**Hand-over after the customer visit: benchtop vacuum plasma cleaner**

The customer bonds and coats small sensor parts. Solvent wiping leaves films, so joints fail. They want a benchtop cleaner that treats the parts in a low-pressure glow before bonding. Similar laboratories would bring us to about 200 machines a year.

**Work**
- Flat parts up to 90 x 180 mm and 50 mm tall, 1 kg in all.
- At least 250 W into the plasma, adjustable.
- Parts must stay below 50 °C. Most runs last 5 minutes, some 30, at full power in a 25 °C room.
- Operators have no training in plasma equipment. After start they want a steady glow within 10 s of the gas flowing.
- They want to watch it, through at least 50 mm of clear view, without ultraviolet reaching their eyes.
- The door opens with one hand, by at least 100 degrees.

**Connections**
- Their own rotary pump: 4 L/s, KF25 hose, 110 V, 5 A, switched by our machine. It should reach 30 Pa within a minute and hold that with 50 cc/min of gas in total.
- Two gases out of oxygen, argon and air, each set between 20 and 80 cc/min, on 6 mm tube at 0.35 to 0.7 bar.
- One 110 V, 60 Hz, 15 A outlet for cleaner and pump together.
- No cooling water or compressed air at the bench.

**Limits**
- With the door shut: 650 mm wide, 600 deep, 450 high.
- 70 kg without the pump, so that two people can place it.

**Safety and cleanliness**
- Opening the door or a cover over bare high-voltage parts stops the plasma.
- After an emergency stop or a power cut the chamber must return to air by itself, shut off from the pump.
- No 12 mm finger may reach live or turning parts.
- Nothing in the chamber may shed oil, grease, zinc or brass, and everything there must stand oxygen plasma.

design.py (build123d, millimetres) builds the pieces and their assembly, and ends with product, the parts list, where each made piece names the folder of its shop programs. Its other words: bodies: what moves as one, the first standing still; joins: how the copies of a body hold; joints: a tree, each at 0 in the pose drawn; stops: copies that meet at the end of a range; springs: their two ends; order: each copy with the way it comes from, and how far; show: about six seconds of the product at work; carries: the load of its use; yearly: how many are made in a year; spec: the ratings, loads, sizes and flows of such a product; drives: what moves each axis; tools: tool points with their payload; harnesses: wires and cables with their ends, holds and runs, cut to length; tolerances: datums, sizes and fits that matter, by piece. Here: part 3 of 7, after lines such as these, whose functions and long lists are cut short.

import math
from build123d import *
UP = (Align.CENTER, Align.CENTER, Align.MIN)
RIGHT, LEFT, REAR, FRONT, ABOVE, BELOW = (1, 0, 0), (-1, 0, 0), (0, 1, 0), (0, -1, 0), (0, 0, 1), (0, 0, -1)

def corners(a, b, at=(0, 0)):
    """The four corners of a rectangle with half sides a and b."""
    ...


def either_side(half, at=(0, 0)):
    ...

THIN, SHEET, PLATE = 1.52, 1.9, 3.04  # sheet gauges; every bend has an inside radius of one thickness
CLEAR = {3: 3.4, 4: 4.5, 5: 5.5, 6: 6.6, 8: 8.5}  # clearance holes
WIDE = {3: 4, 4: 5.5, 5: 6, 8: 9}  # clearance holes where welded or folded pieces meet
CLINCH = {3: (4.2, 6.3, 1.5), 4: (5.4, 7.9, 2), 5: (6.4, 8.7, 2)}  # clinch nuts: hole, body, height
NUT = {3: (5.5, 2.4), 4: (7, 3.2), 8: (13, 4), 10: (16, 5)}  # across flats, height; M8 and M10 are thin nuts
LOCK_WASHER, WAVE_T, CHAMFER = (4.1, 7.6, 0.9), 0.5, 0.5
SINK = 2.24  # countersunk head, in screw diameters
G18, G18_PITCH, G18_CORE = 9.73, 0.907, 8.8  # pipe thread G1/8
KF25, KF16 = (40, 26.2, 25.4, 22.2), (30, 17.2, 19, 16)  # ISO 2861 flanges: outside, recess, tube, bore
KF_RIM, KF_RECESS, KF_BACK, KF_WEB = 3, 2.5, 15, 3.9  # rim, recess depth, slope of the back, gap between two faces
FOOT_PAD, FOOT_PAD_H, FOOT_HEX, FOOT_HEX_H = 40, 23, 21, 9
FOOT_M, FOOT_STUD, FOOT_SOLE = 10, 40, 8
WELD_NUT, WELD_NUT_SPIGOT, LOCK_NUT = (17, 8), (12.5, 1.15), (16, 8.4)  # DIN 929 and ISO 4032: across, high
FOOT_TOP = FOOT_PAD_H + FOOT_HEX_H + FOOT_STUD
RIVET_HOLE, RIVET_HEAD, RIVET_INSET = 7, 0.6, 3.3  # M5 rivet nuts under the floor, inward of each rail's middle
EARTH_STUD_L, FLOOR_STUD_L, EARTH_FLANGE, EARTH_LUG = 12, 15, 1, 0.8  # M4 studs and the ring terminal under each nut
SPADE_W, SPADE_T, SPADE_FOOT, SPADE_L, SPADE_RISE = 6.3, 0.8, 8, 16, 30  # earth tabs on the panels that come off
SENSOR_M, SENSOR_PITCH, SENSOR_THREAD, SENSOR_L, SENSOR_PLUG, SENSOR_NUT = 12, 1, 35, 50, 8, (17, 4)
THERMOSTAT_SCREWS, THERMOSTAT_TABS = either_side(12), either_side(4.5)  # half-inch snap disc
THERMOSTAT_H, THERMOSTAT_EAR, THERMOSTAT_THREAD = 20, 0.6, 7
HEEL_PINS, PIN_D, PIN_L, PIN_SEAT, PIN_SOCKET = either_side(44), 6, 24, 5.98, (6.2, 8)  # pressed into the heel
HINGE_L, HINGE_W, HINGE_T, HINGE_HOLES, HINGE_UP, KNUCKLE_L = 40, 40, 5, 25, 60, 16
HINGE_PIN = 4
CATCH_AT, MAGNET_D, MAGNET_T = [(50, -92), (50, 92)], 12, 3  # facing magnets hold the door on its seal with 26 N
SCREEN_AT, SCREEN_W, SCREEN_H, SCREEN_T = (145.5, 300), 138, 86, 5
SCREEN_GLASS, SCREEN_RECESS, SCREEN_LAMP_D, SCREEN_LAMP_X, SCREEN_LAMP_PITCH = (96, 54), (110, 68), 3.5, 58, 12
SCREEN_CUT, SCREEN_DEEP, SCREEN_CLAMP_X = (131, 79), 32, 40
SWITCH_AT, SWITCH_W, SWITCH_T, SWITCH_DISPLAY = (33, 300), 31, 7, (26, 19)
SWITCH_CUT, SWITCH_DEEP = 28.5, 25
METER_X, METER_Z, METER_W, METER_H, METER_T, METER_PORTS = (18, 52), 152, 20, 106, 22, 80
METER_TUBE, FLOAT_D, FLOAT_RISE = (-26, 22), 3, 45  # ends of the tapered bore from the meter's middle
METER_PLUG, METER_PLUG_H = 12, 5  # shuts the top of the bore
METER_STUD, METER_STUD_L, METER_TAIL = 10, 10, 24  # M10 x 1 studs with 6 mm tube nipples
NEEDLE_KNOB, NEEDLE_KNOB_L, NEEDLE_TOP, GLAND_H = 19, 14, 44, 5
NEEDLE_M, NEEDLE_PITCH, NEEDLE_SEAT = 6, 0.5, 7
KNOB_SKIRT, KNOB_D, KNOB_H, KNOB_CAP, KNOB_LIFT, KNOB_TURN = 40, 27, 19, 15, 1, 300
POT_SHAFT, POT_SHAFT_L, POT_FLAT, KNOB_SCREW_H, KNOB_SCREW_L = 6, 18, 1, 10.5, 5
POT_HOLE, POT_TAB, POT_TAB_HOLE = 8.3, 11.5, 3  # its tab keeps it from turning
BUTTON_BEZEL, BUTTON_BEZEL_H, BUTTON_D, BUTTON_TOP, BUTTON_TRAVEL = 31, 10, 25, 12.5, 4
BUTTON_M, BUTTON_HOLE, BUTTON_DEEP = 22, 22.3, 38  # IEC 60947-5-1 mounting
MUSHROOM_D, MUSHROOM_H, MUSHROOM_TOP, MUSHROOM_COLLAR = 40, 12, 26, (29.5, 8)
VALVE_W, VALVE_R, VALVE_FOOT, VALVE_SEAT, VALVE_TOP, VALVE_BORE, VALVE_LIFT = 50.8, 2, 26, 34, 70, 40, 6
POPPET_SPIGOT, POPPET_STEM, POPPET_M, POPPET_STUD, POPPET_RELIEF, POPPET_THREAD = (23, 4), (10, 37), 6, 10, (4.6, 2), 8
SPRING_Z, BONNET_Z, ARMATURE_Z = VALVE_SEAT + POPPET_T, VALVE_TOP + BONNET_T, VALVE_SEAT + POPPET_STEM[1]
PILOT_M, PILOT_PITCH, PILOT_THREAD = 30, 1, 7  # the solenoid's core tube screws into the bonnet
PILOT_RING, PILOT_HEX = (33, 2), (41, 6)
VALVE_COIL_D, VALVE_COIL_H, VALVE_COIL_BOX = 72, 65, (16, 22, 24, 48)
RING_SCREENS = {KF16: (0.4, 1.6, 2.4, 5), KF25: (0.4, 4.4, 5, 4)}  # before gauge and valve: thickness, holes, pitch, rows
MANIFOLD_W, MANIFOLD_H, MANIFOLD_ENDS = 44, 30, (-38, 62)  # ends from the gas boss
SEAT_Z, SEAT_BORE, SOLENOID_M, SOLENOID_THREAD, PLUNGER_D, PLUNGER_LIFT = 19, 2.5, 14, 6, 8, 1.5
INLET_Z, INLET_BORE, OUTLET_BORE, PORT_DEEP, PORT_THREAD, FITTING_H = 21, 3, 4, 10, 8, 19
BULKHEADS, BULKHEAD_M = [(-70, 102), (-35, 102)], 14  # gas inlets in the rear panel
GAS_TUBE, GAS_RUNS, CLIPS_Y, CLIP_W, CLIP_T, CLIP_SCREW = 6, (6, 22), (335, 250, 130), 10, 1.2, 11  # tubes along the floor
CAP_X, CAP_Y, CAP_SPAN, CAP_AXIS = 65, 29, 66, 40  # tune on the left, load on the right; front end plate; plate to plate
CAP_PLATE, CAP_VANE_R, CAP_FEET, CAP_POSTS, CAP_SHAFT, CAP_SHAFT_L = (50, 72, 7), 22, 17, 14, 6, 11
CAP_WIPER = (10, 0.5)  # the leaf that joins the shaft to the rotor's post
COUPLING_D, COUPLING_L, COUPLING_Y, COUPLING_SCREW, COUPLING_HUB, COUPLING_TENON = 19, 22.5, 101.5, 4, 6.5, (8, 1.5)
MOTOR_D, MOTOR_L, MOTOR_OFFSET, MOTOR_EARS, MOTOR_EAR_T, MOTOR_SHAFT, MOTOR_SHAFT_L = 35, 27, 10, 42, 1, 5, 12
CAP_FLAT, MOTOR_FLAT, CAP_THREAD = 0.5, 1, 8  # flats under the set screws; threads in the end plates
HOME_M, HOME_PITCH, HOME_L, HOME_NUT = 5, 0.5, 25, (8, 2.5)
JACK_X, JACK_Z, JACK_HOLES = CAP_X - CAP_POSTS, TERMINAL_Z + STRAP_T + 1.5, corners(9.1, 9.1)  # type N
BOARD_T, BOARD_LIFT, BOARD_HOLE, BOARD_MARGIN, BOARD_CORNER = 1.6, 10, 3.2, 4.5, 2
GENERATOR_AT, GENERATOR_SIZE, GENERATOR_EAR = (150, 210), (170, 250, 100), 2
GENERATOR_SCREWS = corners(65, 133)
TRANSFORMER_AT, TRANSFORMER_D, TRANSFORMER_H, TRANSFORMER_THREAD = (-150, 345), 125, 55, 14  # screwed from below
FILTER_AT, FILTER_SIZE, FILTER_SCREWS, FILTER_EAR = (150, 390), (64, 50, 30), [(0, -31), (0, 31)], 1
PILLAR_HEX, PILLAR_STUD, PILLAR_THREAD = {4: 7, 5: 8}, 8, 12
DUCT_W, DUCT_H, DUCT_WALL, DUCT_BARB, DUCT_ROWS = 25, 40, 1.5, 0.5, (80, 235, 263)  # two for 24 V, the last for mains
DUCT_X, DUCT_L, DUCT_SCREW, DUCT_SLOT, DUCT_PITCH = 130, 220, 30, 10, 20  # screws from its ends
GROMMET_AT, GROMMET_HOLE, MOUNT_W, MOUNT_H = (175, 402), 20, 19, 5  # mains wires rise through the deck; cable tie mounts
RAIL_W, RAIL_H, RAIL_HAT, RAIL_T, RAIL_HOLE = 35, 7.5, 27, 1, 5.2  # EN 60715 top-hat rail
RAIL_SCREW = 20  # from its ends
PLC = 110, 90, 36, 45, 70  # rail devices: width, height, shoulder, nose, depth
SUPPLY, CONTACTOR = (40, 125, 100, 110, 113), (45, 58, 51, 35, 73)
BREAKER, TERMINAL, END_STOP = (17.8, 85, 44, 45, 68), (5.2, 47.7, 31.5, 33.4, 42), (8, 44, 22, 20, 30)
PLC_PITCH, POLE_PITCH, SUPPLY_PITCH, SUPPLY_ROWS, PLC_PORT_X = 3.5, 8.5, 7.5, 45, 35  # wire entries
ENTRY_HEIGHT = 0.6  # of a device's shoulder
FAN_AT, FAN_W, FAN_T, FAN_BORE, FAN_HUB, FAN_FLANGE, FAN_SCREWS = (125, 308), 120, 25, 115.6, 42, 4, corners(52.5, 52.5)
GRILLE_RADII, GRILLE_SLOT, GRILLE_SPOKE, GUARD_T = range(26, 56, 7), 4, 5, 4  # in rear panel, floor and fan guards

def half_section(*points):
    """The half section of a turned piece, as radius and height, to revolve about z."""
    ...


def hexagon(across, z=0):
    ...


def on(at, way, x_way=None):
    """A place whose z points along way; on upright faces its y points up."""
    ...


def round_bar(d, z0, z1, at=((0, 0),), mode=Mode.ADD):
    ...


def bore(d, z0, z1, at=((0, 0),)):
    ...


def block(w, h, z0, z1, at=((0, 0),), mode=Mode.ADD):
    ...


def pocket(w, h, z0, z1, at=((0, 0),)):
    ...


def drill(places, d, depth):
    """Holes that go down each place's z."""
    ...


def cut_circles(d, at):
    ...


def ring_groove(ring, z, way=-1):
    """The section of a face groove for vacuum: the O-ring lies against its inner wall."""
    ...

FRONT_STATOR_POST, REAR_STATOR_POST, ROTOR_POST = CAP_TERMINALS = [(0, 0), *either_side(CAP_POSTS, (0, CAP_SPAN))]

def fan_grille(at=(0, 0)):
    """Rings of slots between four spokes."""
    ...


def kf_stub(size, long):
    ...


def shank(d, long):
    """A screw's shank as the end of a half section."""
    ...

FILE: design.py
def make_catch_magnet():
    with BuildPart() as magnet:
        round_bar(MAGNET_D, 0, MAGNET_T)
    return magnet.part


def make_dowel_pin():
    with BuildPart() as pin:
        round_bar(PIN_D, 0, PIN_L)
        chamfer(pin.edges().filter_by(GeomType.CIRCLE), CHAMFER)
    return pin.part


def make_set_screw(d, long):
    with BuildPart() as screw:
        revolve(half_section((0, 0), (d / 2, 0), *shank(d, long)), Axis.Z)
        extrude(hexagon(d / 2), amount=-2, mode=Mode.SUBTRACT)
    return screw.part


def hex_nut(d, across, high):
    with BuildPart() as nut:
        extrude(hexagon(across), amount=high)
        bore(d, 0, high)
    return nut.part


def make_nut(d):
    return hex_nut(d, *NUT[d])


def make_washer(inside, outside, thick):
    with BuildPart() as washer:
        round_bar(outside, 0, thick)
        bore(inside, 0, thick)
    return washer.part


def make_lock_washer():
    with BuildPart() as washer:
        add(make_washer(*LOCK_WASHER))
        pocket(LOCK_WASHER[0], 0.3, 0, LOCK_WASHER[2], [(LOCK_WASHER[0], 0)])
    return washer.part


def make_clinch_nut(d):
    hole, body, high = CLINCH[d]
    with BuildPart() as nut:
        round_bar(body, 0, high)
        round_bar(hole, -0.9, 0)
        bore(d, -0.9, high)
    return nut.part


def make_board_standoff():
    return make_washer(3, CLINCH[3][0], BOARD_LIFT)


RIVET_FLANGE, RIVET_L, RIVET_SLEEVE = 7.9, 11.9, (5.6, 6.4)  # the sleeve's bore and length


def make_rivet_nut():
    with BuildPart() as nut:
        round_bar(RIVET_FLANGE, 0, RIVET_HEAD)
        round_bar(RIVET_HOLE, -RIVET_L, 0)
        bore(RIVET_SLEEVE[0], -RIVET_SLEEVE[1], RIVET_HEAD)
        bore(5, -RIVET_L, 0)
    return nut.part


def make_earth_stud():
    with BuildPart() as stud:
        round_bar(5.5, 0, EARTH_FLANGE)
        round_bar(4, 0, EARTH_STUD_L)
    return stud.part


def make_floor_earth_stud():
    with BuildPart() as stud:
        round_bar(4, 0, FLOOR_STUD_L)
        chamfer(stud.edges().sort_by(Axis.Z)[-1], 0.48)
    return stud.part


SPADE_BLADE = Pos(SPADE_FOOT / 2) * Rot(Y=-SPADE_RISE)


def make_earth_tab():
    with BuildPart() as tab:
        block(SPADE_FOOT, SPADE_FOOT, 0, SPADE_T)
        with Locations(SPADE_BLADE):
            block(SPADE_L, SPADE_W, 0, SPADE_T, [(SPADE_L / 2, 0)])
    return tab.part


def make_o_ring(inside, cord):
    with BuildPart() as ring:
        Torus((inside + cord) / 2, cord / 2)
    return ring.part


def make_pillar(d, high):
    with BuildPart() as pillar:
        extrude(hexagon(PILLAR_HEX[d]), amount=high)
        round_bar(d, -PILLAR_STUD, 0)
        bore(d, high - PILLAR_THREAD, high)
    return pillar.part


def make_weld_nut():
    """The face on the plate is z = 0; its spigot stands in the plate's hole."""
    (across, high), (spigot, deep) = WELD_NUT, WELD_NUT_SPIGOT
    with BuildPart() as nut:
        extrude(hexagon(across), amount=-high)
        round_bar(spigot, 0, deep)
        bore(FOOT_M, -high, deep)
    return nut.part


def make_foot_pad():
    with BuildPart() as pad:
        revolve(half_section((0, 0), (FOOT_PAD / 2, 0), (FOOT_PAD / 2, FOOT_PAD_H - 5), (FOOT_HEX / 2 + 2, FOOT_PAD_H), (0, FOOT_PAD_H)),
                Axis.Z)
        fillet(pad.edges().filter_by(GeomType.CIRCLE).group_by(SortBy.RADIUS)[-1], 3.5)
        bore(FOOT_M, FOOT_SOLE, FOOT_PAD_H)
    return pad.part


def make_foot_stud():
    with BuildPart() as stud:
        round_bar(FOOT_M, FOOT_SOLE, FOOT_PAD_H)
        extrude(hexagon(FOOT_HEX, FOOT_PAD_H), amount=FOOT_HEX_H)
        round_bar(FOOT_M, FOOT_PAD_H, FOOT_TOP)
        chamfer(stud.edges().sort_by(Axis.Z)[-1], 0.12 * FOOT_M)
    return stud.part


def hinge_leaf(side, knuckles):
    """One leaf of a cast hinge whose pin lies on y; knuckles are (middle, length)."""
    root = HINGE_T + 0.3
    with BuildPart() as leaf:
        block(HINGE_W / 2 - root, HINGE_L, -HINGE_T, 0, [(side * (HINGE_W / 2 + root) / 2, 0)])
        fillet(leaf.edges().filter_by(Axis.Z).group_by(Axis.X)[-1 if side > 0 else 0], 2)
        for y, long in knuckles:
            block(root, long, -HINGE_T, 0, [(side * root / 2, y)])
            with Locations((0, y, 0)):
                Cylinder(HINGE_T - 0.2, long, rotation=(90, 0, 0))
        with Locations(*[(side * HINGE_HOLES / 2, s * HINGE_HOLES / 2) for s in (-1, 1)]):
            CounterSinkHole(CLEAR[5] / 2, SINK * 5 / 2, counter_sink_angle=90)
    return leaf.part


def make_hinge_fixed_leaf():
    long = (HINGE_L - KNUCKLE_L) / 2 - 0.05
    with BuildPart() as leaf:
        add(hinge_leaf(-1, [(s * (HINGE_L - long) / 2, long) for s in (-1, 1)]))
        Cylinder(HINGE_PIN / 2, HINGE_L, rotation=(90, 0, 0))
    return leaf.part


def make_hinge_door_leaf():
    with BuildPart() as leaf:
        add(hinge_leaf(1, [(0, KNUCKLE_L)]))
        Cylinder(HINGE_PIN / 2 + 0.1, HINGE_L, rotation=(90, 0, 0), mode=Mode.SUBTRACT)
    return leaf.part


# ======== Vacuum and gas units

KF_RING_H, KF_RING_PLAY, KF_RING_BORE = 8, 0.2, {KF25: 24, KF16: 16}  # ISO 2861 centring rings
KF_SEAL = {KF25: (28, 5), KF16: (18, 5)}


def make_centring_ring(size):
    with BuildPart() as ring:
        Cylinder((size[1] - KF_RING_PLAY) / 2, KF_RING_H)
        Cylinder(KF_SEAL[size][0] / 2, KF_WEB)
        Cylinder(KF_RING_BORE[size] / 2, KF_RING_H, mode=Mode.SUBTRACT)
    return ring.part


def make_screened_ring(size):
    """Its screen keeps the glow and loose parts out of what lies behind it."""
    thick, hole, pitch, count = RING_SCREENS[size]
    with BuildPart() as ring:
        round_bar(size[1], -thick / 2, thick / 2)
        with GridLocations(pitch, pitch, count, count):
            bore(hole, -thick / 2, thick / 2)
        add(make_centring_ring(size))
    return ring.part


def make_centring_seal(size):
    return make_o_ring(*KF_SEAL[size])


KF_CLAMP_WALL, KF_CLAMP_H, KF_HINGE, KF_BOLT = 7.5, 16, 11.5, 15.5  # hinge pin and swing bolt from the flanges' rim
KF_LUG, KF_PIN, KF_BOLT_M, KF_BOLT_ENDS, KF_NUT_TOP = 9, 4, 5, (-13, 25), 17  # heights from the clamp's split


def kf_clamp_half(size, side):
    """The half of a hinged clamp that lies on one side of y = 0; the hinge is at -x and the lug at +x."""
    rim, high = size[0] / 2, KF_CLAMP_H / 2
    outside, inside, slope = rim + KF_CLAMP_WALL, rim - 4, math.tan(math.radians(KF_BACK))
    flank = [(r, KF_RIM + KF_WEB / 2 + 0.02 + slope * (rim - r)) for r in (inside, rim + 1)]
    hinge = [(-rim - KF_HINGE, 0)]
    with BuildPart() as half:
        round_bar(2 * outside, -high, high)
        block(22, 2 * KF_LUG, -high, high, [(outside + 3, 0)])
        bore(2 * inside, -high, high)
        revolve(half_section(*flank, *[(r, -z) for r, z in flank[::-1]]), Axis.Z, mode=Mode.SUBTRACT)
        pocket(4 * outside, 2 * outside, -high, high, [(0, side * (1 - outside))])
        pocket(12, 2 * KF_LUG, -2.7, 2.7, [(rim + KF_BOLT + 3.3, 0)])  # fork for the bolt
        bore(12.6, -side * high, side * 0.05, hinge)
        round_bar(12, side * 0.05, side * high, hinge)
    return half.part


def make_kf_clamp(size):
    with BuildPart() as clamp:
        add(kf_clamp_half(size, 1))
        round_bar(KF_PIN, -KF_CLAMP_H / 2, KF_CLAMP_H / 2, [(-size[0] / 2 - KF_HINGE, 0)])
    return clamp.part


def make_kf_clamp_jaw(size):
    with BuildPart() as jaw:
        add(kf_clamp_half(size, -1))
        bore(KF_PIN + 0.05, -KF_CLAMP_H / 2, 0, [(-size[0] / 2 - KF_HINGE, 0)])
    return jaw.part


def make_kf_bolt(size):
    with BuildPart() as bolt:
        with Locations(on((size[0] / 2 + KF_BOLT, 0, 0), FRONT)):
            round_bar(KF_BOLT_M, *KF_BOLT_ENDS)
            round_bar(2 * KF_BOLT_M, KF_BOLT_ENDS[0], -KF_LUG)  # eye
    return bolt.part


def make_kf_wing_nut(size):
    with BuildPart() as nut:
        with Locations(on((size[0] / 2 + KF_BOLT, 0, 0), FRONT)):
            block(3, 26, 13, 23)
            fillet(nut.edges().filter_by(Axis.X), 4)
            round_bar(11, KF_LUG, KF_NUT_TOP)
            bore(KF_BOLT_M, KF_LUG, KF_NUT_TOP)
            bore(8, KF_NUT_TOP, KF_BOLT_ENDS[1])
    return nut.part


def make_tube_clip():
    """A P-clip: the tube runs along y above the origin."""
    r = GAS_TUBE / 2 + CLIP_T
    with BuildPart() as clip:
        with BuildSketch(Plane.XZ):
            Rectangle(CLIP_SCREW + CLIP_W / 2, 2 * CLIP_T, align=Align.MIN)
            with Locations((0, r)):
                Circle(r)
            cut_circles(GAS_TUBE, [(0, r)])
        extrude(amount=CLIP_W / 2, both=True)
        fillet(clip.edges().filter_by(Axis.Z).group_by(Axis.X)[-1], 0.4 * CLIP_W)
        bore(CLEAR[4], 0, 2 * CLIP_T, [(CLIP_SCREW, 0)])
    return clip.part


ARMATURE_D, ARMATURE_L, ARMATURE_CONE, ARMATURE_TIP, ARMATURE_THREAD, ARMATURE_VENT = 26, 56, 12, 10, 13, 2
ARMATURE_GAP, ARMATURE_BAND, ARMATURE_BAND_Z = 0.3, (24.5, 26.5, 5), 38  # a PTFE band keeps its tip off the tube
PILOT_TUBE, PILOT_TOP, PILOT_STUD = 28, PILOT_HEX[1] + VALVE_COIL_H, (-4, 7)  # the stud's ends from the coil's top
CONE_SLOPE, LIFTED_Z = 2 * ARMATURE_CONE / (ARMATURE_D - ARMATURE_TIP), ARMATURE_Z + VALVE_LIFT - BONNET_Z
POLE_Z = LIFTED_Z + ARMATURE_L - ARMATURE_CONE - ARMATURE_GAP * CONE_SLOPE


def armature_section(z, play=0):
    r, top = ARMATURE_D / 2 + play, z + ARMATURE_L
    return half_section((0, z), (r, z), (r, top - ARMATURE_CONE - play * CONE_SLOPE), (ARMATURE_TIP / 2, top), (0, top))


def make_valve_core_tube():
    """Its hexagon seats on the bonnet at z = 0. It is not magnetic, so the flux has to cross from the armature to the pole."""
    with BuildPart() as tube:
        round_bar(PILOT_M, -PILOT_THREAD, 0)
        extrude(hexagon(PILOT_HEX[0]), amount=PILOT_HEX[1])
        round_bar(PILOT_TUBE, 0, POLE_Z)
        bore(ARMATURE_D + 2 * ARMATURE_GAP, -PILOT_THREAD, POLE_Z)
    return tube.part


def make_valve_pole():
    """The ferritic plug that comes welded to the core tube; its hollow cone ends the armature's stroke."""
    with BuildPart() as pole:
        round_bar(PILOT_TUBE, POLE_Z, PILOT_TOP + PILOT_STUD[0])
        round_bar(CORE_TUBE, POLE_Z, PILOT_TOP + PILOT_STUD[1])
        revolve(armature_section(LIFTED_Z, ARMATURE_GAP), Axis.Z, mode=Mode.SUBTRACT)
    return pole.part


def make_valve_armature():
    with BuildPart() as armature:
        revolve(armature_section(0), Axis.Z)
        bore(POPPET_M, 0, ARMATURE_THREAD)
        bore(ARMATURE_VENT, 0, ARMATURE_L)
        pocket(1, ARMATURE_D, 0, ARMATURE_L, either_side(ARMATURE_D / 2))  # flats take a spanner and let gas past
        add(Pos(0, 0, ARMATURE_BAND_Z) * make_washer(*ARMATURE_BAND), mode=Mode.SUBTRACT)
    return armature.part


def make_armature_band():
    with BuildPart() as band:
        add(make_washer(*ARMATURE_BAND))
        pocket(ARMATURE_D, ARMATURE_VENT, 0, ARMATURE_BAND[2], [(ARMATURE_D / 2, 0)])
    return band.part


def make_vacuum_valve_coil():
    with BuildPart() as coil:
        round_bar(VALVE_COIL_D, PILOT_HEX[1], PILOT_TOP)
        fillet(coil.edges().sort_by(Axis.Z)[-1], 3)
        bore(PILOT_TUBE + 0.1, 0, PILOT_TOP + PILOT_STUD[0] + 0.5)
        bore(CORE_TUBE + 0.5, 0, PILOT_TOP)
        block(*VALVE_COIL_BOX, [(VALVE_COIL_D / 2 + 4, 0)])  # terminal box with the economiser
    return coil.part


PLUNGER_TOP, SOLENOID_H, SOLENOID_HEX, SOLENOID_RING, CORE_TUBE = 16, 34, (19, 5), (SOLENOID_M, 1.5), 10


def make_solenoid_stem():
    """Its hexagon seats on the manifold at z = 0."""
    with BuildPart() as stem:
        round_bar(SOLENOID_M, -SOLENOID_THREAD, 0)
        extrude(hexagon(SOLENOID_HEX[0]), amount=SOLENOID_HEX[1])
        revolve(ring_groove(SOLENOID_RING, 0, 1), Axis.Z, mode=Mode.SUBTRACT)
        round_bar(CORE_TUBE, SOLENOID_HEX[1], SOLENOID_H + 6)
        bore(PLUNGER_D + 0.2, -SOLENOID_THREAD, PLUNGER_TOP + PLUNGER_LIFT)
    return stem.part


def make_solenoid_coil():
    with BuildPart() as coil:
        block(28, 22, SOLENOID_HEX[1], SOLENOID_H, [(2, 0)])
        fillet(coil.edges().filter_by(Axis.Z), 3)
        bore(CORE_TUBE + 0.1, SOLENOID_HEX[1], SOLENOID_H)
    return coil.part


def make_solenoid_plunger():
    with BuildPart() as plunger:
        round_bar(PLUNGER_D, SEAT_Z - MANIFOLD_H, PLUNGER_TOP)
        chamfer(plunger.edges().sort_by(Axis.Z)[0], 1.2)
    return plunger.part


FITTING_THREAD, FITTING_HEX_H, FITTING_BORE = 6, 5, 4
TUBE_NUT, TUBE_NUT_H, TUBE_SOCKET, TUBE_ENTRY = 12, 11, GAS_TUBE + 0.1, 12  # compression ends


def make_tube_fitting(high=FITTING_H):
    with BuildPart() as fitting:
        round_bar(G18, -FITTING_THREAD, high)
        extrude(hexagon(14), amount=FITTING_HEX_H + high - FITTING_H)
        extrude(hexagon(TUBE_NUT, high), amount=-TUBE_NUT_H)
        bore(FITTING_BORE, -FITTING_THREAD, high)
        bore(TUBE_SOCKET, high - TUBE_ENTRY, high)
    return fitting.part


def make_vent_filter():
    with BuildPart() as element:
        round_bar(G18, -FITTING_THREAD, 0)
        extrude(hexagon(13), amount=FITTING_HEX_H)
        with Locations((0, 0, FITTING_HEX_H)):
            Cone(5.8, 4.2, 17, align=UP)
        bore(5, -FITTING_THREAD, FITTING_H)
    return element.part


BULKHEAD_IN, BULKHEAD_OUT, BULKHEAD_THREAD, BULKHEAD_NUT = 25, 18, 12, (17, 4)


def make_gas_bulkhead():
    with BuildPart() as union:
        round_bar(G18, -BULKHEAD_IN, BULKHEAD_OUT)
        round_bar(BULKHEAD_M, -BULKHEAD_THREAD, 0)
        extrude(hexagon(BULKHEAD_NUT[0]), amount=FITTING_HEX_H)
        extrude(hexagon(TUBE_NUT, BULKHEAD_OUT), amount=-TUBE_NUT_H)
        extrude(hexagon(TUBE_NUT, -BULKHEAD_IN), amount=TUBE_NUT_H)
        bore(FITTING_BORE, -BULKHEAD_IN, BULKHEAD_OUT)
        bore(TUBE_SOCKET, BULKHEAD_OUT - TUBE_ENTRY, BULKHEAD_OUT)
        bore(TUBE_SOCKET, -BULKHEAD_IN, TUBE_ENTRY - BULKHEAD_IN)
    return union.part


def make_bulkhead_nut():
    return hex_nut(BULKHEAD_M, *BULKHEAD_NUT)


PIRANI_NECK, PIRANI_W, PIRANI_H = 28, 33, 85


def make_pirani_port():
    with BuildPart() as port:
        add(kf_stub(KF16, PIRANI_NECK))
        round_bar(KF16[2], PIRANI_NECK - 2, PIRANI_NECK)
    return port.part


def make_pirani_head():
    with BuildPart() as head:
        block(PIRANI_W, PIRANI_W, PIRANI_NECK, PIRANI_H - 6)
        fillet(head.edges().filter_by(Axis.Z), 4)
        block(27, 12.5, PIRANI_H - 6, PIRANI_H)
        pocket(21, 8, PIRANI_H - 12, PIRANI_H)
    return head.part


def make_door_sensor():
    with BuildPart() as barrel:
        round_bar(SENSOR_M, -SENSOR_THREAD, 0)
        round_bar(6.8, -SENSOR_L, -SENSOR_THREAD)
        round_bar(SENSOR_PLUG, -SENSOR_L, 7 - SENSOR_L)
    return barrel.part


THERMOSTAT_D, THERMOSTAT_BRIM, THERMOSTAT_BODY_H = 15, (17, 1.5), 11

def make_chamber_thermostat():
    with BuildPart() as switch:
        round_bar(THERMOSTAT_BRIM[0], 0, THERMOSTAT_BRIM[1])
        round_bar(THERMOSTAT_D, 0, THERMOSTAT_BODY_H)
        block(SPADE_T, SPADE_W, THERMOSTAT_BODY_H, THERMOSTAT_H, THERMOSTAT_TABS)
    return switch.part


def make_thermostat_bracket():
    """Its ring presses the sensing cap onto the pad."""
    brim, high = THERMOSTAT_BRIM
    with BuildPart() as bracket:
        with BuildSketch():
            SlotCenterToCenter(math.dist(*THERMOSTAT_SCREWS), 8)
        extrude(amount=THERMOSTAT_EAR)
        round_bar(brim + 0.1 + 2 * THERMOSTAT_EAR, 0, high + THERMOSTAT_EAR)
        bore(brim + 0.1, 0, high)
        bore(THERMOSTAT_D + 0.2, 0, high + THERMOSTAT_EAR)
        bore(CLEAR[3], 0, THERMOSTAT_EAR, THERMOSTAT_SCREWS)
    return bracket.part


# ======== Instruments; the panel's face is z = 0

SCREEN_LAMPS = [(SCREEN_LAMP_X, k * SCREEN_LAMP_PITCH) for k in (1, 0, -1)]
SCREEN_POWER, SCREEN_SERIAL = (-40, -20), (10, 10)  # sockets in its back
SCREEN_CLAMPS = corners(SCREEN_CLAMP_X, (SCREEN_CUT[1] - 1) / 2)
CLAMP_Z, CLAMP_SCREW, CLAMP_SCREW_L = (-20, -12), (0, 3.5), 25


def make_touch_screen_case():
    with BuildPart() as case:
        with BuildSketch():
            RectangleRounded(SCREEN_W, SCREEN_H, 4)
        extrude(amount=SCREEN_T)
        fillet(case.edges().group_by(Axis.Z)[-1], 1.5)
        with BuildSketch(Plane.XY.offset(SCREEN_T)):
            Rectangle(*SCREEN_RECESS)
        extrude(amount=-1, taper=45, mode=Mode.SUBTRACT)
        pocket(*SCREEN_GLASS, 1.5, SCREEN_T)
        bore(SCREEN_LAMP_D, 3, SCREEN_T, SCREEN_LAMPS)
        with BuildSketch():
            RectangleRounded(SCREEN_CUT[0] - 1, SCREEN_CUT[1] - 1, 2)
        extrude(amount=-SCREEN_DEEP)
        pocket(8, 8, -18, -11.5, SCREEN_CLAMPS)  # slots whose rear edge the clamps hook behind
        pocket(8, 2, -20, -18, corners(SCREEN_CLAMP_X, SCREEN_CLAMPS[-1][1] - 3))
        pocket(12, 8, -SCREEN_DEEP, 8 - SCREEN_DEEP, [SCREEN_POWER])
        pocket(18, 8, -SCREEN_DEEP, 6 - SCREEN_DEEP, [SCREEN_SERIAL])
    return case.part


def make_touch_screen_glass():
    with BuildPart() as glass:
        block(*SCREEN_GLASS, 1.5, SCREEN_T - 1.5)
    return glass.part


def make_touch_screen_lamp():
    with BuildPart() as lamp:
        round_bar(SCREEN_LAMP_D, 3, SCREEN_T + 0.3)
    return lamp.part


def make_touch_screen_clamp():
    """Hooks into the case at y = 0; its screw bears on the panel's back."""
    with BuildPart() as clamp:
        block(10, 7, *CLAMP_Z, [CLAMP_SCREW])
        block(8, 4, -18, -14, [(0, -2)])
        block(8, 2, -20, -18, [(0, -3)])
        bore(3, *CLAMP_Z, [CLAMP_SCREW])
    return clamp.part


SWITCH_DISPLAY_AT, SWITCH_KEYS, SWITCH_TAIL = [(0, 2)], [(x, -11.5) for x in (-9, 0, 9)], SWITCH_DEEP + 16
SWITCH_KEY, SWITCH_BODY = (6, 3), SWITCH_CUT - 0.5


def make_pressure_switch_case():
    with BuildPart() as case:
        block(SWITCH_W, SWITCH_W, 0, SWITCH_T)
        block(SWITCH_BODY, SWITCH_BODY, -SWITCH_DEEP, 0)
        fillet(case.edges().filter_by(Axis.Z), 1.5)
        chamfer(case.edges().group_by(Axis.Z)[-1], 0.6)
        pocket(*SWITCH_DISPLAY, SWITCH_T - 1.5, SWITCH_T, SWITCH_DISPLAY_AT)
        pocket(*SWITCH_KEY, SWITCH_T - 1, SWITCH_T, SWITCH_KEYS)
        pocket(1, 12, -SHEET - 9, -SHEET - 6.5, either_side(SWITCH_BODY / 2))  # notches for the clip
        extrude(hexagon(TUBE_NUT, -SWITCH_DEEP), amount=SWITCH_DEEP - SWITCH_TAIL)  # tube fitting
        bore(TUBE_SOCKET, -SWITCH_TAIL, TUBE_ENTRY - SWITCH_TAIL)
    return case.part


def make_pressure_switch_display():
    with BuildPart() as display:
        block(*SWITCH_DISPLAY, SWITCH_T - 1.5, SWITCH_T - 0.3, SWITCH_DISPLAY_AT)
    return display.part


def make_pressure_switch_key():
    with BuildPart() as key:
        block(*SWITCH_KEY, SWITCH_T - 1, SWITCH_T + 0.8)
    return key.part


def make_pressure_switch_clip():
    side = SWITCH_BODY / 2
    with BuildPart() as clip:
        with BuildSketch(Plane.XY.offset(-SHEET)):
            RectangleRounded(SWITCH_W + 4, SWITCH_W + 4, 3)
            RectangleRounded(SWITCH_BODY, SWITCH_BODY, 1.5, mode=Mode.SUBTRACT)
        extrude(amount=-10)
        pocket(SWITCH_W + 4, 1, -SHEET - 10, -SHEET - 2, [(0, -6), (0, 6)])  # slits that free two arms
        pocket(4.6, 11, -SHEET - 10, -SHEET - 2, either_side(SWITCH_W / 2 + 2))
        with BuildSketch(Plane.XZ):
            Polygon((side, -SHEET - 9), (side, -SHEET - 7), (side - 0.4, -SHEET - 9), align=None)
            mirror(about=Plane.YZ)
        extrude(amount=5.5, both=True)
    return clip.part


METER_STUDS, NEEDLE_AT = [(0, s * METER_PORTS / 2) for s in (-1, 1)], [(0, -METER_PORTS / 2)]
METER_INSERT, METER_STOP, NEEDLE_SHOULDER, NEEDLE_HEAD = (13, 5), (2, 10, 4), 15, (10, 1.5)


def make_flow_meter_body():
    """Gas comes in at the lower stud, passes the needle and rises through the tapered bore."""
    (low, high), middle = METER_TUBE, METER_T / 2
    with BuildPart() as body:
        block(METER_W, METER_H, 0, METER_T)
        chamfer(body.edges().filter_by(Axis.Y).group_by(Axis.Z)[-1], 1.5)
        with Locations(on((0, 0, middle), REAR)):
            bore(METER_STOP[0], -METER_PORTS / 2, METER_H / 2)
            bore(METER_PLUG, METER_H / 2 - METER_PLUG_H, METER_H / 2)
            bore(METER_STOP[1], high, high + METER_STOP[2])
            with Locations((0, 0, low)):
                Cone(FLOAT_D / 2 + 0.1, FLOAT_D / 2 + 0.7, high - low, align=UP, mode=Mode.SUBTRACT)
        bore(METER_INSERT[0], 0, METER_INSERT[1], METER_STUDS)
        bore(3, 0, middle + 2, METER_STUDS[1:])
        bore(1.5, 0, NEEDLE_SEAT, NEEDLE_AT)
        bore(NEEDLE_M + 0.4, NEEDLE_SEAT, METER_T, NEEDLE_AT)
        bore(METER_STUD, METER_T - GLAND_H - 1, METER_T, NEEDLE_AT)
        for k in range(10):  # 10 to 100 cc/min
            pocket(3 + 2 * (k % 2), 0.5, METER_T - 0.3, METER_T, [(4 + k % 2, low + 6 + 4 * k)])
    return body.part


def make_flow_meter_stud():
    with BuildPart() as stud:
        round_bar(METER_INSERT[0], 0, METER_INSERT[1])
        round_bar(METER_STUD, -METER_STUD_L, 0)
        round_bar(8.6, -METER_TAIL, 0)
        bore(3, -METER_TAIL, 5)
        bore(TUBE_SOCKET, -METER_TAIL, TUBE_ENTRY - METER_TAIL)
    return stud.part


def make_flow_meter_stop():
    return make_washer(*METER_STOP)


def make_flow_meter_plug():
    with BuildPart() as plug:
        round_bar(METER_PLUG, -METER_PLUG_H, 0)
        chamfer(plug.edges().sort_by(Axis.Z)[-1], CHAMFER)
        pocket(METER_PLUG, 1.5, -1.5, 0)  # slot
    return plug.part


def make_flow_meter_gland():
    with BuildPart() as gland:
        extrude(hexagon(15), amount=GLAND_H)
        round_bar(METER_STUD, -GLAND_H, 0)
        bore(NEEDLE_M, -GLAND_H, GLAND_H)
    return gland.part


def make_flow_meter_float():
    with BuildPart() as ball:
        Sphere(FLOAT_D / 2)
    return ball.part


def make_flow_meter_needle():
    """One turn open."""
    touch = NEEDLE_SEAT + NEEDLE_PITCH
    with BuildPart() as needle:
        revolve(half_section((0, touch - 1.5), (0.25, touch - 1.5), (1.5, touch + 2.25), (1.5, NEEDLE_TOP), (0, NEEDLE_TOP)), Axis.Z)
        round_bar(NEEDLE_M, NEEDLE_SHOULDER, NEEDLE_TOP)
        round_bar(NEEDLE_HEAD[0], NEEDLE_TOP - NEEDLE_HEAD[1], NEEDLE_TOP)
    return needle.part


def make_flow_meter_knob():
    low = NEEDLE_TOP - NEEDLE_KNOB_L
    with BuildPart() as knob:
        round_bar(NEEDLE_KNOB, low, NEEDLE_TOP)
        chamfer(knob.edges().sort_by(Axis.Z)[-1], 1.2)
        with PolarLocations(NEEDLE_KNOB / 2 + 0.3, 18):
            bore(1.6, low, NEEDLE_TOP)
        bore(NEEDLE_M, low, NEEDLE_TOP)
        bore(NEEDLE_HEAD[0], NEEDLE_TOP - NEEDLE_HEAD[1], NEEDLE_TOP)
    return knob.part


POT_M, POT_PITCH, POT_BUSH, POT_NUT, POT_LUG_L, POT_LUG_PITCH = 8, 0.75, 8, (11, 2.5), 22, 7.5


def make_potentiometer_body():
    with BuildPart() as body:
        round_bar(24, -SHEET - 10, -SHEET)
        round_bar(POT_M, -SHEET, POT_BUSH - SHEET)
        block(1, 2.4, -SHEET - 1, 1.5 - SHEET, [(POT_TAB, 0)])
        block(21.5, 17, -SHEET - 5.3, -SHEET - 3.9, [(0, -8.5)])
        block(2.2, POT_LUG_L, -SHEET - 5.8, -SHEET - 5.3, [(k * POT_LUG_PITCH, -POT_LUG_L / 2) for k in (-1, 0, 1)])  # solder lugs
        bore(POT_SHAFT + 0.1, -SHEET - 5, POT_BUSH)
    return body.part


def make_potentiometer_shaft():
    with BuildPart() as shaft:
        round_bar(POT_SHAFT, -SHEET - 5, POT_SHAFT_L - SHEET)
        pocket(POT_SHAFT, 2 * POT_FLAT, 7.5, POT_SHAFT_L, [(0, -POT_SHAFT / 2)])
    return shaft.part


def make_potentiometer_nut():
    return hex_nut(POT_M, *POT_NUT)


def make_power_knob():
    low, top = KNOB_LIFT, KNOB_LIFT + KNOB_H
    with BuildPart() as knob:
        revolve(half_section((0, low), (KNOB_SKIRT / 2, low), (KNOB_SKIRT / 2, low + 2), (KNOB_D / 2, low + 6), (KNOB_D / 2 - 1, top - 1.5),
                             (KNOB_D / 2 - 2.5, top), (0, top)), Axis.Z)
        with PolarLocations(KNOB_D / 2 + 1.5, 10):
            bore(6, low + 6.5, top)
        bore(15, low, 6.5)
        bore(POT_SHAFT, low, POT_SHAFT_L - SHEET)
        bore(KNOB_CAP, top - 1, top)
        pocket(0.8, 3, top - 0.4, top, [(0, KNOB_CAP / 2 + 2)])  # index line
        drill([on((0, -KNOB_D / 2, KNOB_SCREW_H), FRONT)], 3, KNOB_D / 2)
    return knob.part


def make_power_knob_cap():
    with BuildPart() as cap:
        round_bar(KNOB_CAP, KNOB_LIFT + KNOB_H - 1, KNOB_LIFT + KNOB_H + 0.3)
    return cap.part


BUTTON_PITCH, BUTTON_THREAD, BUTTON_BARREL, BUTTON_CARRIER, BUTTON_NUT = 1.5, 12, 18, 22, (28, 5)  # behind the panel
MUSHROOM_STEM = 18


def button_barrel(bezel, high, well, floor):
    with BuildPart() as barrel:
        round_bar(bezel, 0, high)
        chamfer(barrel.edges().sort_by(Axis.Z)[-1], 2)
        round_bar(BUTTON_M, -BUTTON_BARREL, 0)
        bore(well + 0.3, floor, high)
    return barrel.part


def make_button_barrel():
    return button_barrel(BUTTON_BEZEL, BUTTON_BEZEL_H, BUTTON_D, 1)


def make_button_lens():
    with BuildPart() as lens:
        round_bar(BUTTON_D, 1 + BUTTON_TRAVEL, BUTTON_TOP)
        fillet(lens.edges().sort_by(Axis.Z)[-1], 2)
    return lens.part


def make_emergency_stop_barrel():
    return button_barrel(*MUSHROOM_COLLAR, MUSHROOM_STEM, -BUTTON_TRAVEL)


def make_emergency_stop_head():
    r = 0.3 * MUSHROOM_D
    with BuildPart() as head:
        round_bar(MUSHROOM_D, MUSHROOM_TOP - MUSHROOM_H, MUSHROOM_TOP)
        fillet(head.edges().sort_by(Axis.Z)[-1], 4.5)
        fillet(head.edges().sort_by(Axis.Z)[0], 1.5)
        round_bar(MUSHROOM_STEM, 0, MUSHROOM_TOP - 1)
        with BuildSketch(Plane.XY.offset(MUSHROOM_TOP)):  # moulded arrows: turn to release
            for start in (-20, 100, 220):
                with BuildLine(mode=Mode.PRIVATE):
                    arc = CenterArc((0, 0), r, start, 80)
                SlotArc(arc, 1.8)
                with Locations(arc @ 0):
                    RegularPolygon(2.8, 3, rotation=start + 30)
        extrude(amount=-0.6, mode=Mode.SUBTRACT)
    return head.part


def make_button_nut():
    outside, high = BUTTON_NUT
    with BuildPart() as nut:
        round_bar(outside, -SHEET - high, -SHEET)
        with PolarLocations(outside / 2, 12):
            bore(2, -SHEET - high, -SHEET)
        bore(BUTTON_M, -SHEET - high, -SHEET)
    return nut.part


BUTTON_PINS = [(x, y) for x in (-5, 5) for y in (5, -5)]  # contact, then lamp or second contact


def make_button_contacts():
    with BuildPart() as contacts:
        block(30, 38, -BUTTON_CARRIER, -BUTTON_THREAD)
        fillet(contacts.edges().filter_by(Axis.Z), 2)
        bore(BUTTON_M, -BUTTON_BARREL, -BUTTON_THREAD)
        block(9.6, 38, -BUTTON_DEEP, -BUTTON_CARRIER, either_side(5))
        bore(3, -BUTTON_DEEP, 8 - BUTTON_DEEP, BUTTON_PINS)  # push-in terminals
        pocket(4, 2.5, -BUTTON_DEEP, 2 - BUTTON_DEEP, corners(5, 12))  # their releases
    return contacts.part


# ======== RF and power units

CAP_FOOT_HOLES = corners(CAP_FEET, CAP_SPAN / 2, (0, CAP_SPAN / 2))


def vane_places(count, pitch):
    return [CAP_SPAN / 2 + (k - (count - 1) / 2) * pitch for k in range(count)]


def make_capacitor_stator(count, pitch, thick):
    """Two ceramic end plates with terminal posts, tie rods and fixed vanes; it stands on z = 0, along y from the front plate."""
    (wide, high, plate), (leaf, leaf_t) = CAP_PLATE, CAP_WIPER
    with BuildPart() as stator:
        block(wide - 4, thick, CAP_AXIS - CAP_VANE_R - 2, CAP_AXIS - 2, [(0, y) for y in vane_places(count + 1, pitch)])
        drill([on((0, 0, CAP_AXIS), FRONT)], CAP_SHAFT + 8, CAP_SPAN)
        block(wide, plate, 0, high - 4, [(0, 0), (0, CAP_SPAN)])
        round_bar(plate - 0.5, high - 4, high, CAP_TERMINALS)
        with BuildSketch(Plane.XZ.offset(-CAP_SPAN - plate / 2)):  # wiper
            Polygon((-leaf / 2, CAP_AXIS), (leaf / 2, CAP_AXIS), (CAP_POSTS + leaf / 4, high - 4), (CAP_POSTS - leaf / 4, high - 4),
                    align=None)
            with Locations((0, CAP_AXIS)):
                Circle(leaf / 2)
        extrude(amount=-leaf_t)
        block(leaf / 2, plate / 2, high - 4, high - 4 + leaf_t, [(CAP_POSTS, CAP_SPAN + plate / 4 + leaf_t)])
        with Locations(on((0, 0, CAP_AXIS), REAR)):
            round_bar(4, 0, CAP_SPAN, either_side(19.5, (0, -20)))
            bore(CAP_SHAFT + 0.1, -plate, CAP_SPAN + plate)
        bore(3, high - CAP_THREAD, high, CAP_TERMINALS)
        bore(3, 0, CAP_THREAD, CAP_FOOT_HOLES)
    return stator.part


def make_capacitor_rotor(count, pitch, thick):
    half = CAP_PLATE[2] / 2
    end = CAP_SPAN + half + CAP_SHAFT_L
    with BuildPart() as rotor:
        with BuildSketch(*[Plane.XY.offset(z - thick / 2) for z in vane_places(count, pitch)]):
            Circle(CAP_VANE_R)
            Rectangle(CAP_VANE_R, 2 * CAP_VANE_R, align=(Align.MIN, Align.CENTER), mode=Mode.SUBTRACT)
        extrude(amount=thick)
        round_bar(CAP_SHAFT + 3, half + 0.05, CAP_SPAN - half - 0.05)
        round_bar(CAP_SHAFT, -half, end)
        pocket(CAP_SHAFT, 2 * CAP_FLAT, end - 9, end, [(0, CAP_SHAFT / 2)])
    return rotor.part


def make_coupling_hub(shaft, turn):
    """Its outer end is z = 0 and its screw lies toward +y; the tenon is turned by so many degrees."""
    wide, high = COUPLING_TENON
    with BuildPart() as hub:
        round_bar(COUPLING_D, 0, COUPLING_HUB + high)
        with Locations(Rot(Z=turn)):
            pocket(COUPLING_D, COUPLING_D, COUPLING_HUB, COUPLING_HUB + high, either_side((COUPLING_D + wide) / 2))
        bore(shaft, 0, COUPLING_HUB + high)
        drill([on((0, COUPLING_D / 2, COUPLING_SCREW), REAR)], 3, COUPLING_D / 2)
    return hub.part


def make_coupling_disc():
    """Insulates the hubs and slides on their crossed tenons, so that the two shafts need not be in line."""
    (wide, high), low, top = COUPLING_TENON, COUPLING_HUB, COUPLING_L - COUPLING_HUB
    with BuildPart() as disc:
        round_bar(COUPLING_D, low, top)
        pocket(wide, COUPLING_D, low, low + high + 0.2)
        pocket(COUPLING_D, wide, top - high - 0.2, top)
    return disc.part


def make_home_sensor():
    with BuildPart() as barrel:
        round_bar(HOME_M, 0, HOME_L)
    return barrel.part


def make_match_motor_case():
    """The shaft is z; the ears lie on z = 0 and the can behind them."""
    middle = (0, -MOTOR_OFFSET)
    with BuildPart() as case:
        round_bar(MOTOR_D, -MOTOR_L, 0, [middle])
        with BuildSketch():
            with Locations(middle):
                SlotCenterToCenter(MOTOR_EARS, 7)
            cut_circles(CLEAR[3], either_side(MOTOR_EARS / 2, middle))
        extrude(amount=-MOTOR_EAR_T)
        round_bar(9.5, 0, 1.5)
        block(16, 6, 4 - MOTOR_L, -6, [(0, -MOTOR_OFFSET - MOTOR_D / 2)])  # lead cover
        bore(MOTOR_SHAFT + 0.1, -6, 1.5)
    return case.part


def make_match_motor_shaft():
    with BuildPart() as shaft:
        round_bar(MOTOR_SHAFT, -6, MOTOR_SHAFT_L)
        pocket(MOTOR_SHAFT, 2 * MOTOR_FLAT, MOTOR_SHAFT_L - 7, MOTOR_SHAFT_L, [(0, s * MOTOR_SHAFT / 2) for s in (-1, 1)])
    return shaft.part


N_THREAD, N_PITCH, N_LENGTH, JACK_FLANGE = 15.88, 1.058, 18, 2  # type N, 5/8-24
N_PLAIN, N_GRIP = 8, 8  # the barrel under its thread; the length on which the plug's nut grips


def n_barrel():
    with BuildPart() as barrel:
        round_bar(N_THREAD, 0, N_LENGTH)
        bore(8.1, N_LENGTH - 9, N_LENGTH)
        round_bar(3, N_LENGTH - 9, N_LENGTH - 4)
    return barrel.part


def make_rf_jack():
    with BuildPart() as jack:
        block(25.4, 25.4, 0, JACK_FLANGE)
        fillet(jack.edges().filter_by(Axis.Z), 3)
        add(n_barrel())
        round_bar(12, -3.5, 0)
        round_bar(3, -12, 0)
        bore(CLEAR[3], 0, JACK_FLANGE, JACK_HOLES)
    return jack.part


PLUG_NUT, PLUG_TAIL, PLUG_ELBOW, PLUG_ARM, PLUG_DIP = 24, 46, 35, 26, 35  # from the jack's root; the angled plug's droop


def n_plug_nut():
    with BuildPart() as nut:
        round_bar(20, N_LENGTH - N_GRIP, PLUG_NUT)
        chamfer(nut.edges().filter_by(GeomType.CIRCLE), 0.8)
        bore(N_THREAD, 0, N_LENGTH)
    return nut.part


def make_straight_rf_plug():
    with BuildPart() as plug:
        add(n_plug_nut())
        round_bar(13, PLUG_NUT, PLUG_NUT + 8)
        round_bar(7, PLUG_NUT, PLUG_TAIL)  # crimp sleeve
    return plug.part


def make_angled_rf_plug():
    with BuildPart() as plug:
        add(n_plug_nut())
        round_bar(13, PLUG_NUT, PLUG_ELBOW)
        block(14, 14, PLUG_ELBOW - 7, PLUG_ELBOW + 7)
        with Locations(on((0, 0, PLUG_ELBOW), RIGHT)):
            round_bar(7, 0, PLUG_ARM)  # crimp sleeve
    return plug.part


GENERATOR_JACK = on((-50, GENERATOR_SIZE[1] / 2, 76), REAR)  # type N
GENERATOR_CONTROL = on((GENERATOR_SIZE[0] / 2, -70, 32), RIGHT)  # D-sub 9
GENERATOR_MAINS = on((-GENERATOR_SIZE[0] / 2 - 6, 105, 28), LEFT)


def make_rf_generator():
    wide, long, high = GENERATOR_SIZE
    with BuildPart() as generator:
        block(wide, long, 0, high)
        fillet(generator.edges().filter_by(Axis.Y).group_by(Axis.Z)[-1], 3)
        block(wide - 20, long + 30, 0, GENERATOR_EAR)
        bore(WIDE[5], 0, GENERATOR_EAR, GENERATOR_SCREWS)
        pocket(4, 6, 15, high - 15, [(x, -long / 2) for x in range(-63, 64, 9)])  # air inlet
        pocket(4, 6, 12, 52, [(x, long / 2) for x in range(-45, 46, 9)])  # air outlet
        with Locations(GENERATOR_JACK):
            add(n_barrel())
        with Locations(GENERATOR_CONTROL):
            pocket(31, 12.5, -0.5, 0)
            pocket(17, 8, -6.5, 0)
        with Locations(GENERATOR_MAINS):
            block(26, 12, -6, 0)
            pocket(4.5, 4.5, -6, 0, [(k * SUPPLY_PITCH, 0) for k in (-1, 0, 1)])
    return generator.part


def make_mains_transformer():
    with BuildPart() as toroid:
        round_bar(TRANSFORMER_D, 0, TRANSFORMER_H)
        fillet(toroid.edges().filter_by(GeomType.CIRCLE), 12)
        bore(6, 0, TRANSFORMER_THREAD)  # no metal passes through the core
        revolve(half_section((18, TRANSFORMER_H), (21, TRANSFORMER_H - 4), (30, TRANSFORMER_H)), Axis.Z,
                mode=Mode.SUBTRACT)  # edge of the potted centre
    return toroid.part


FILTER_TAB, FILTER_TAB_Z = 10, 18


def make_line_filter():
    long, wide, high = FILTER_SIZE
    with BuildPart() as can:
        block(long, wide, 0, high)
        fillet(can.edges().filter_by(Axis.Z), 3)
        block(14, wide + 22, 0, FILTER_EAR)
        bore(CLEAR[4], 0, FILTER_EAR, FILTER_SCREWS)
        with Locations((0, -FILTER_TAB, FILTER_TAB_Z), (0, FILTER_TAB, FILTER_TAB_Z)):  # line and neutral; the can is earth
            Box(long + 2 * FILTER_TAB, SPADE_W, SPADE_T)
    return can.part


def make_din_rail(long):
    brim, hat, t = RAIL_W / 2, RAIL_HAT / 2, RAIL_T
    flank = [(hat - t, t), (hat - t, RAIL_H), (brim, RAIL_H), (brim, RAIL_H - t), (hat, RAIL_H - t), (hat, 0)]
    with BuildPart() as rail:
        with BuildSketch(Plane.YZ):
            Polygon(*flank[::-1], *[(-y, z) for y, z in flank], align=None)
        extrude(amount=long, dir=RIGHT)
        bore(RAIL_HOLE, 0, RAIL_T, [(RAIL_SCREW, 0), (long - RAIL_SCREW, 0)])
    return rail.part


def make_rail_device(wide, high, shoulder, nose, deep, poles=1, pitch=0):
    """A housing whose lips take the rail's flanges; the rail's face is z = 0."""
    ways = [(k - (poles - 1) / 2) * pitch for k in range(poles)]
    entry = min(4, 0.7 * (pitch or wide))
    with BuildPart() as device:
        block(wide, high, -5.5, shoulder)
        block(wide, nose, 0, deep)
        pocket(wide, 32, -5.5, 0)
        pocket(wide, RAIL_W + 0.1, -RAIL_T - 0.05, 0)
        if poles:
            pocket(entry, 12, ENTRY_HEIGHT * shoulder - 2, ENTRY_HEIGHT * shoulder + 2,
                   [(x, s * high / 2) for x in ways for s in (-1, 1)])  # wire entries
            bore(entry, shoulder - 3, shoulder, [(x, s * (high / 2 - 3.5)) for x in ways for s in (-1, 1)])  # terminal screws
    return device.part


def make_plc():
    with BuildPart() as plc:
        add(make_rail_device(*PLC, 21, PLC_PITCH))
        pocket(12, 8, PLC[4] - 14, PLC[4], [(PLC_PORT_X, 0)])  # serial port
    return plc.part


def make_power_supply():
    with BuildPart() as supply:
        add(make_rail_device(*SUPPLY, 0))
        pocket(4.5, 4.5, SUPPLY[4] - 8, SUPPLY[4],
               [(k * SUPPLY_PITCH, SUPPLY_ROWS) for k in (-1, 0, 1)] + either_side(SUPPLY_PITCH / 2, (0, -SUPPLY_ROWS)))
        pocket(3, 4, 10, SUPPLY[2] - 10, [(x, s * SUPPLY[1] / 2) for x in range(-14, 15, 7) for s in (-1, 1)])  # vents
    return supply.part


JUMPER_PIN, JUMPER_BAR, JUMPER_GRIP = (3, 14), 2, 4


def make_rail_terminal():
    with BuildPart() as terminal:
        add(make_rail_device(*TERMINAL))
        bore(JUMPER_PIN[0], TERMINAL[4] - JUMPER_PIN[1] - 1, TERMINAL[4])
    return terminal.part


def make_terminal_jumper(poles):
    """A copper comb whose pins plug into the terminals' current bars."""
    top, (pin, long) = TERMINAL[4], JUMPER_PIN
    with BuildPart() as jumper:
        block(poles * TERMINAL[0] - 1.6, pin + 0.2, top, top + JUMPER_BAR)
        with GridLocations(TERMINAL[0], 0, poles, 1):
            round_bar(pin, top - long, top)
    return jumper.part


def make_jumper_grip(poles):
    with BuildPart() as grip:
        block(poles * TERMINAL[0] - 0.2, 5, TERMINAL[4], TERMINAL[4] + JUMPER_GRIP)
        add(make_terminal_jumper(poles), mode=Mode.SUBTRACT)
    return grip.part


def make_breaker():
    with BuildPart() as breaker:
        add(make_rail_device(*BREAKER))
        with Locations(Pos(0, 0, BREAKER[4] - 2) * Rot(X=-35)):
            Cylinder(6, 12, rotation=(0, 90, 0))
            block(12, 4, 0, 12)
    return breaker.part


def make_grommet():
    with BuildPart() as grommet:
        round_bar(GROMMET_HOLE + 6, -SHEET - 2.5, 2.5)
        bore(GROMMET_HOLE - 5, -SHEET - 2.5, 2.5)
        fillet(grommet.edges().filter_by(GeomType.CIRCLE), 1.5)
        revolve(half_section((GROMMET_HOLE / 2, 0), (GROMMET_HOLE, 0), (GROMMET_HOLE, -SHEET), (GROMMET_HOLE / 2, -SHEET)), Axis.Z,
                mode=Mode.SUBTRACT)
    return grommet.part


def make_tie_mount():
    with BuildPart() as mount:
        block(MOUNT_W, MOUNT_W, 0, 2)
        fillet(mount.edges().filter_by(Axis.Z), 2)
        block(9, 9, 2, MOUNT_H)
        pocket(9, 4, 2, MOUNT_H - 1.3)
        pocket(4, 9, 2, MOUNT_H - 1.3)
    return mount.part


def make_wire_duct(long=DUCT_L):
    with BuildPart() as duct:
        block(long, DUCT_W, 0, DUCT_H)
        pocket(long, DUCT_W - 2 * DUCT_WALL, DUCT_WALL, DUCT_H)
        pocket(long, 2 * DUCT_BARB, DUCT_H - 4.5, DUCT_H - 2, [(0, s * DUCT_W / 2) for s in (-1, 1)])
        with GridLocations(DUCT_PITCH, 0, long // DUCT_PITCH, 1):
            pocket(DUCT_SLOT, DUCT_W, 8, DUCT_H)
        bore(CLEAR[4], 0, DUCT_WALL, either_side(long / 2 - DUCT_SCREW))
    return duct.part


def make_duct_cover(long=DUCT_L):
    side = DUCT_W / 2
    lip = [(side, 0), (side, -2), (side - DUCT_BARB, -2), (side, -4), (side + 1, -4), (side + 1, 1.2)]
    with BuildPart() as cover:
        with BuildSketch(Plane.YZ):
            with Locations((0, DUCT_H)):
                Polygon(*lip, *[(-y, z) for y, z in lip[::-1]], align=None)
        extrude(amount=long / 2, both=True)
    return cover.part


def make_fan_frame():
    """The outlet face is z = 0."""
    with BuildPart() as frame:
        with BuildSketch(Plane.XY, Plane.XY.offset(FAN_T - FAN_FLANGE)):
            RectangleRounded(FAN_W, FAN_W, 6)
        extrude(amount=FAN_FLANGE)
        round_bar(FAN_W - 0.4, 0, FAN_T)
        bore(FAN_BORE, 0, FAN_T)
        round_bar(FAN_HUB, 0, 3.4)
        with Locations(Rot(Z=45), Rot(Z=135)):
            block(FAN_BORE + 1, 4.4, 0, 3.4)
        round_bar(8, 0, 18)  # bearing tube
        round_bar(9, 0, FAN_T, FAN_SCREWS)  # closed corners bear the through screws
        bore(4.3, 0, FAN_T, FAN_SCREWS)
    return frame.part


def make_fan_guard():
    with BuildPart() as guard:
        with BuildSketch():
            RectangleRounded(FAN_W, FAN_W, 6)
            add(fan_grille(), mode=Mode.SUBTRACT)
            cut_circles(CLEAR[4], FAN_SCREWS)
        extrude(amount=GUARD_T)
        bore(FAN_BORE, 0, 1.5)
    return guard.part


def make_fan_rotor():
    low, high, tip = 3.5, FAN_T - 1.5, FAN_BORE / 2 - 1.5
    with BuildPart() as blade:
        for r, lean in ((FAN_HUB / 2 - 3, 48), (tip + 2, 28)):
            c, s = math.cos(math.radians(lean)), math.sin(math.radians(lean))
            half = 9 / s
            with BuildSketch(Plane((r, 0, (low + high) / 2), (0, c, s), RIGHT)):
                with BuildLine():
                    ThreePointArc((-half, 0), (0, half * 0.14 + 1.3), (half, 0))
                    ThreePointArc((half, 0), (0, half * 0.14), (-half, 0))
                make_face()
        loft()
        round_bar(2 * tip, low, high, mode=Mode.INTERSECT)
    with BuildPart() as rotor:
        round_bar(FAN_HUB, low, high)
        with PolarLocations(0, 7):
            add(blade.part)
        bore(8.1, low, 18.1)
    return rotor.part
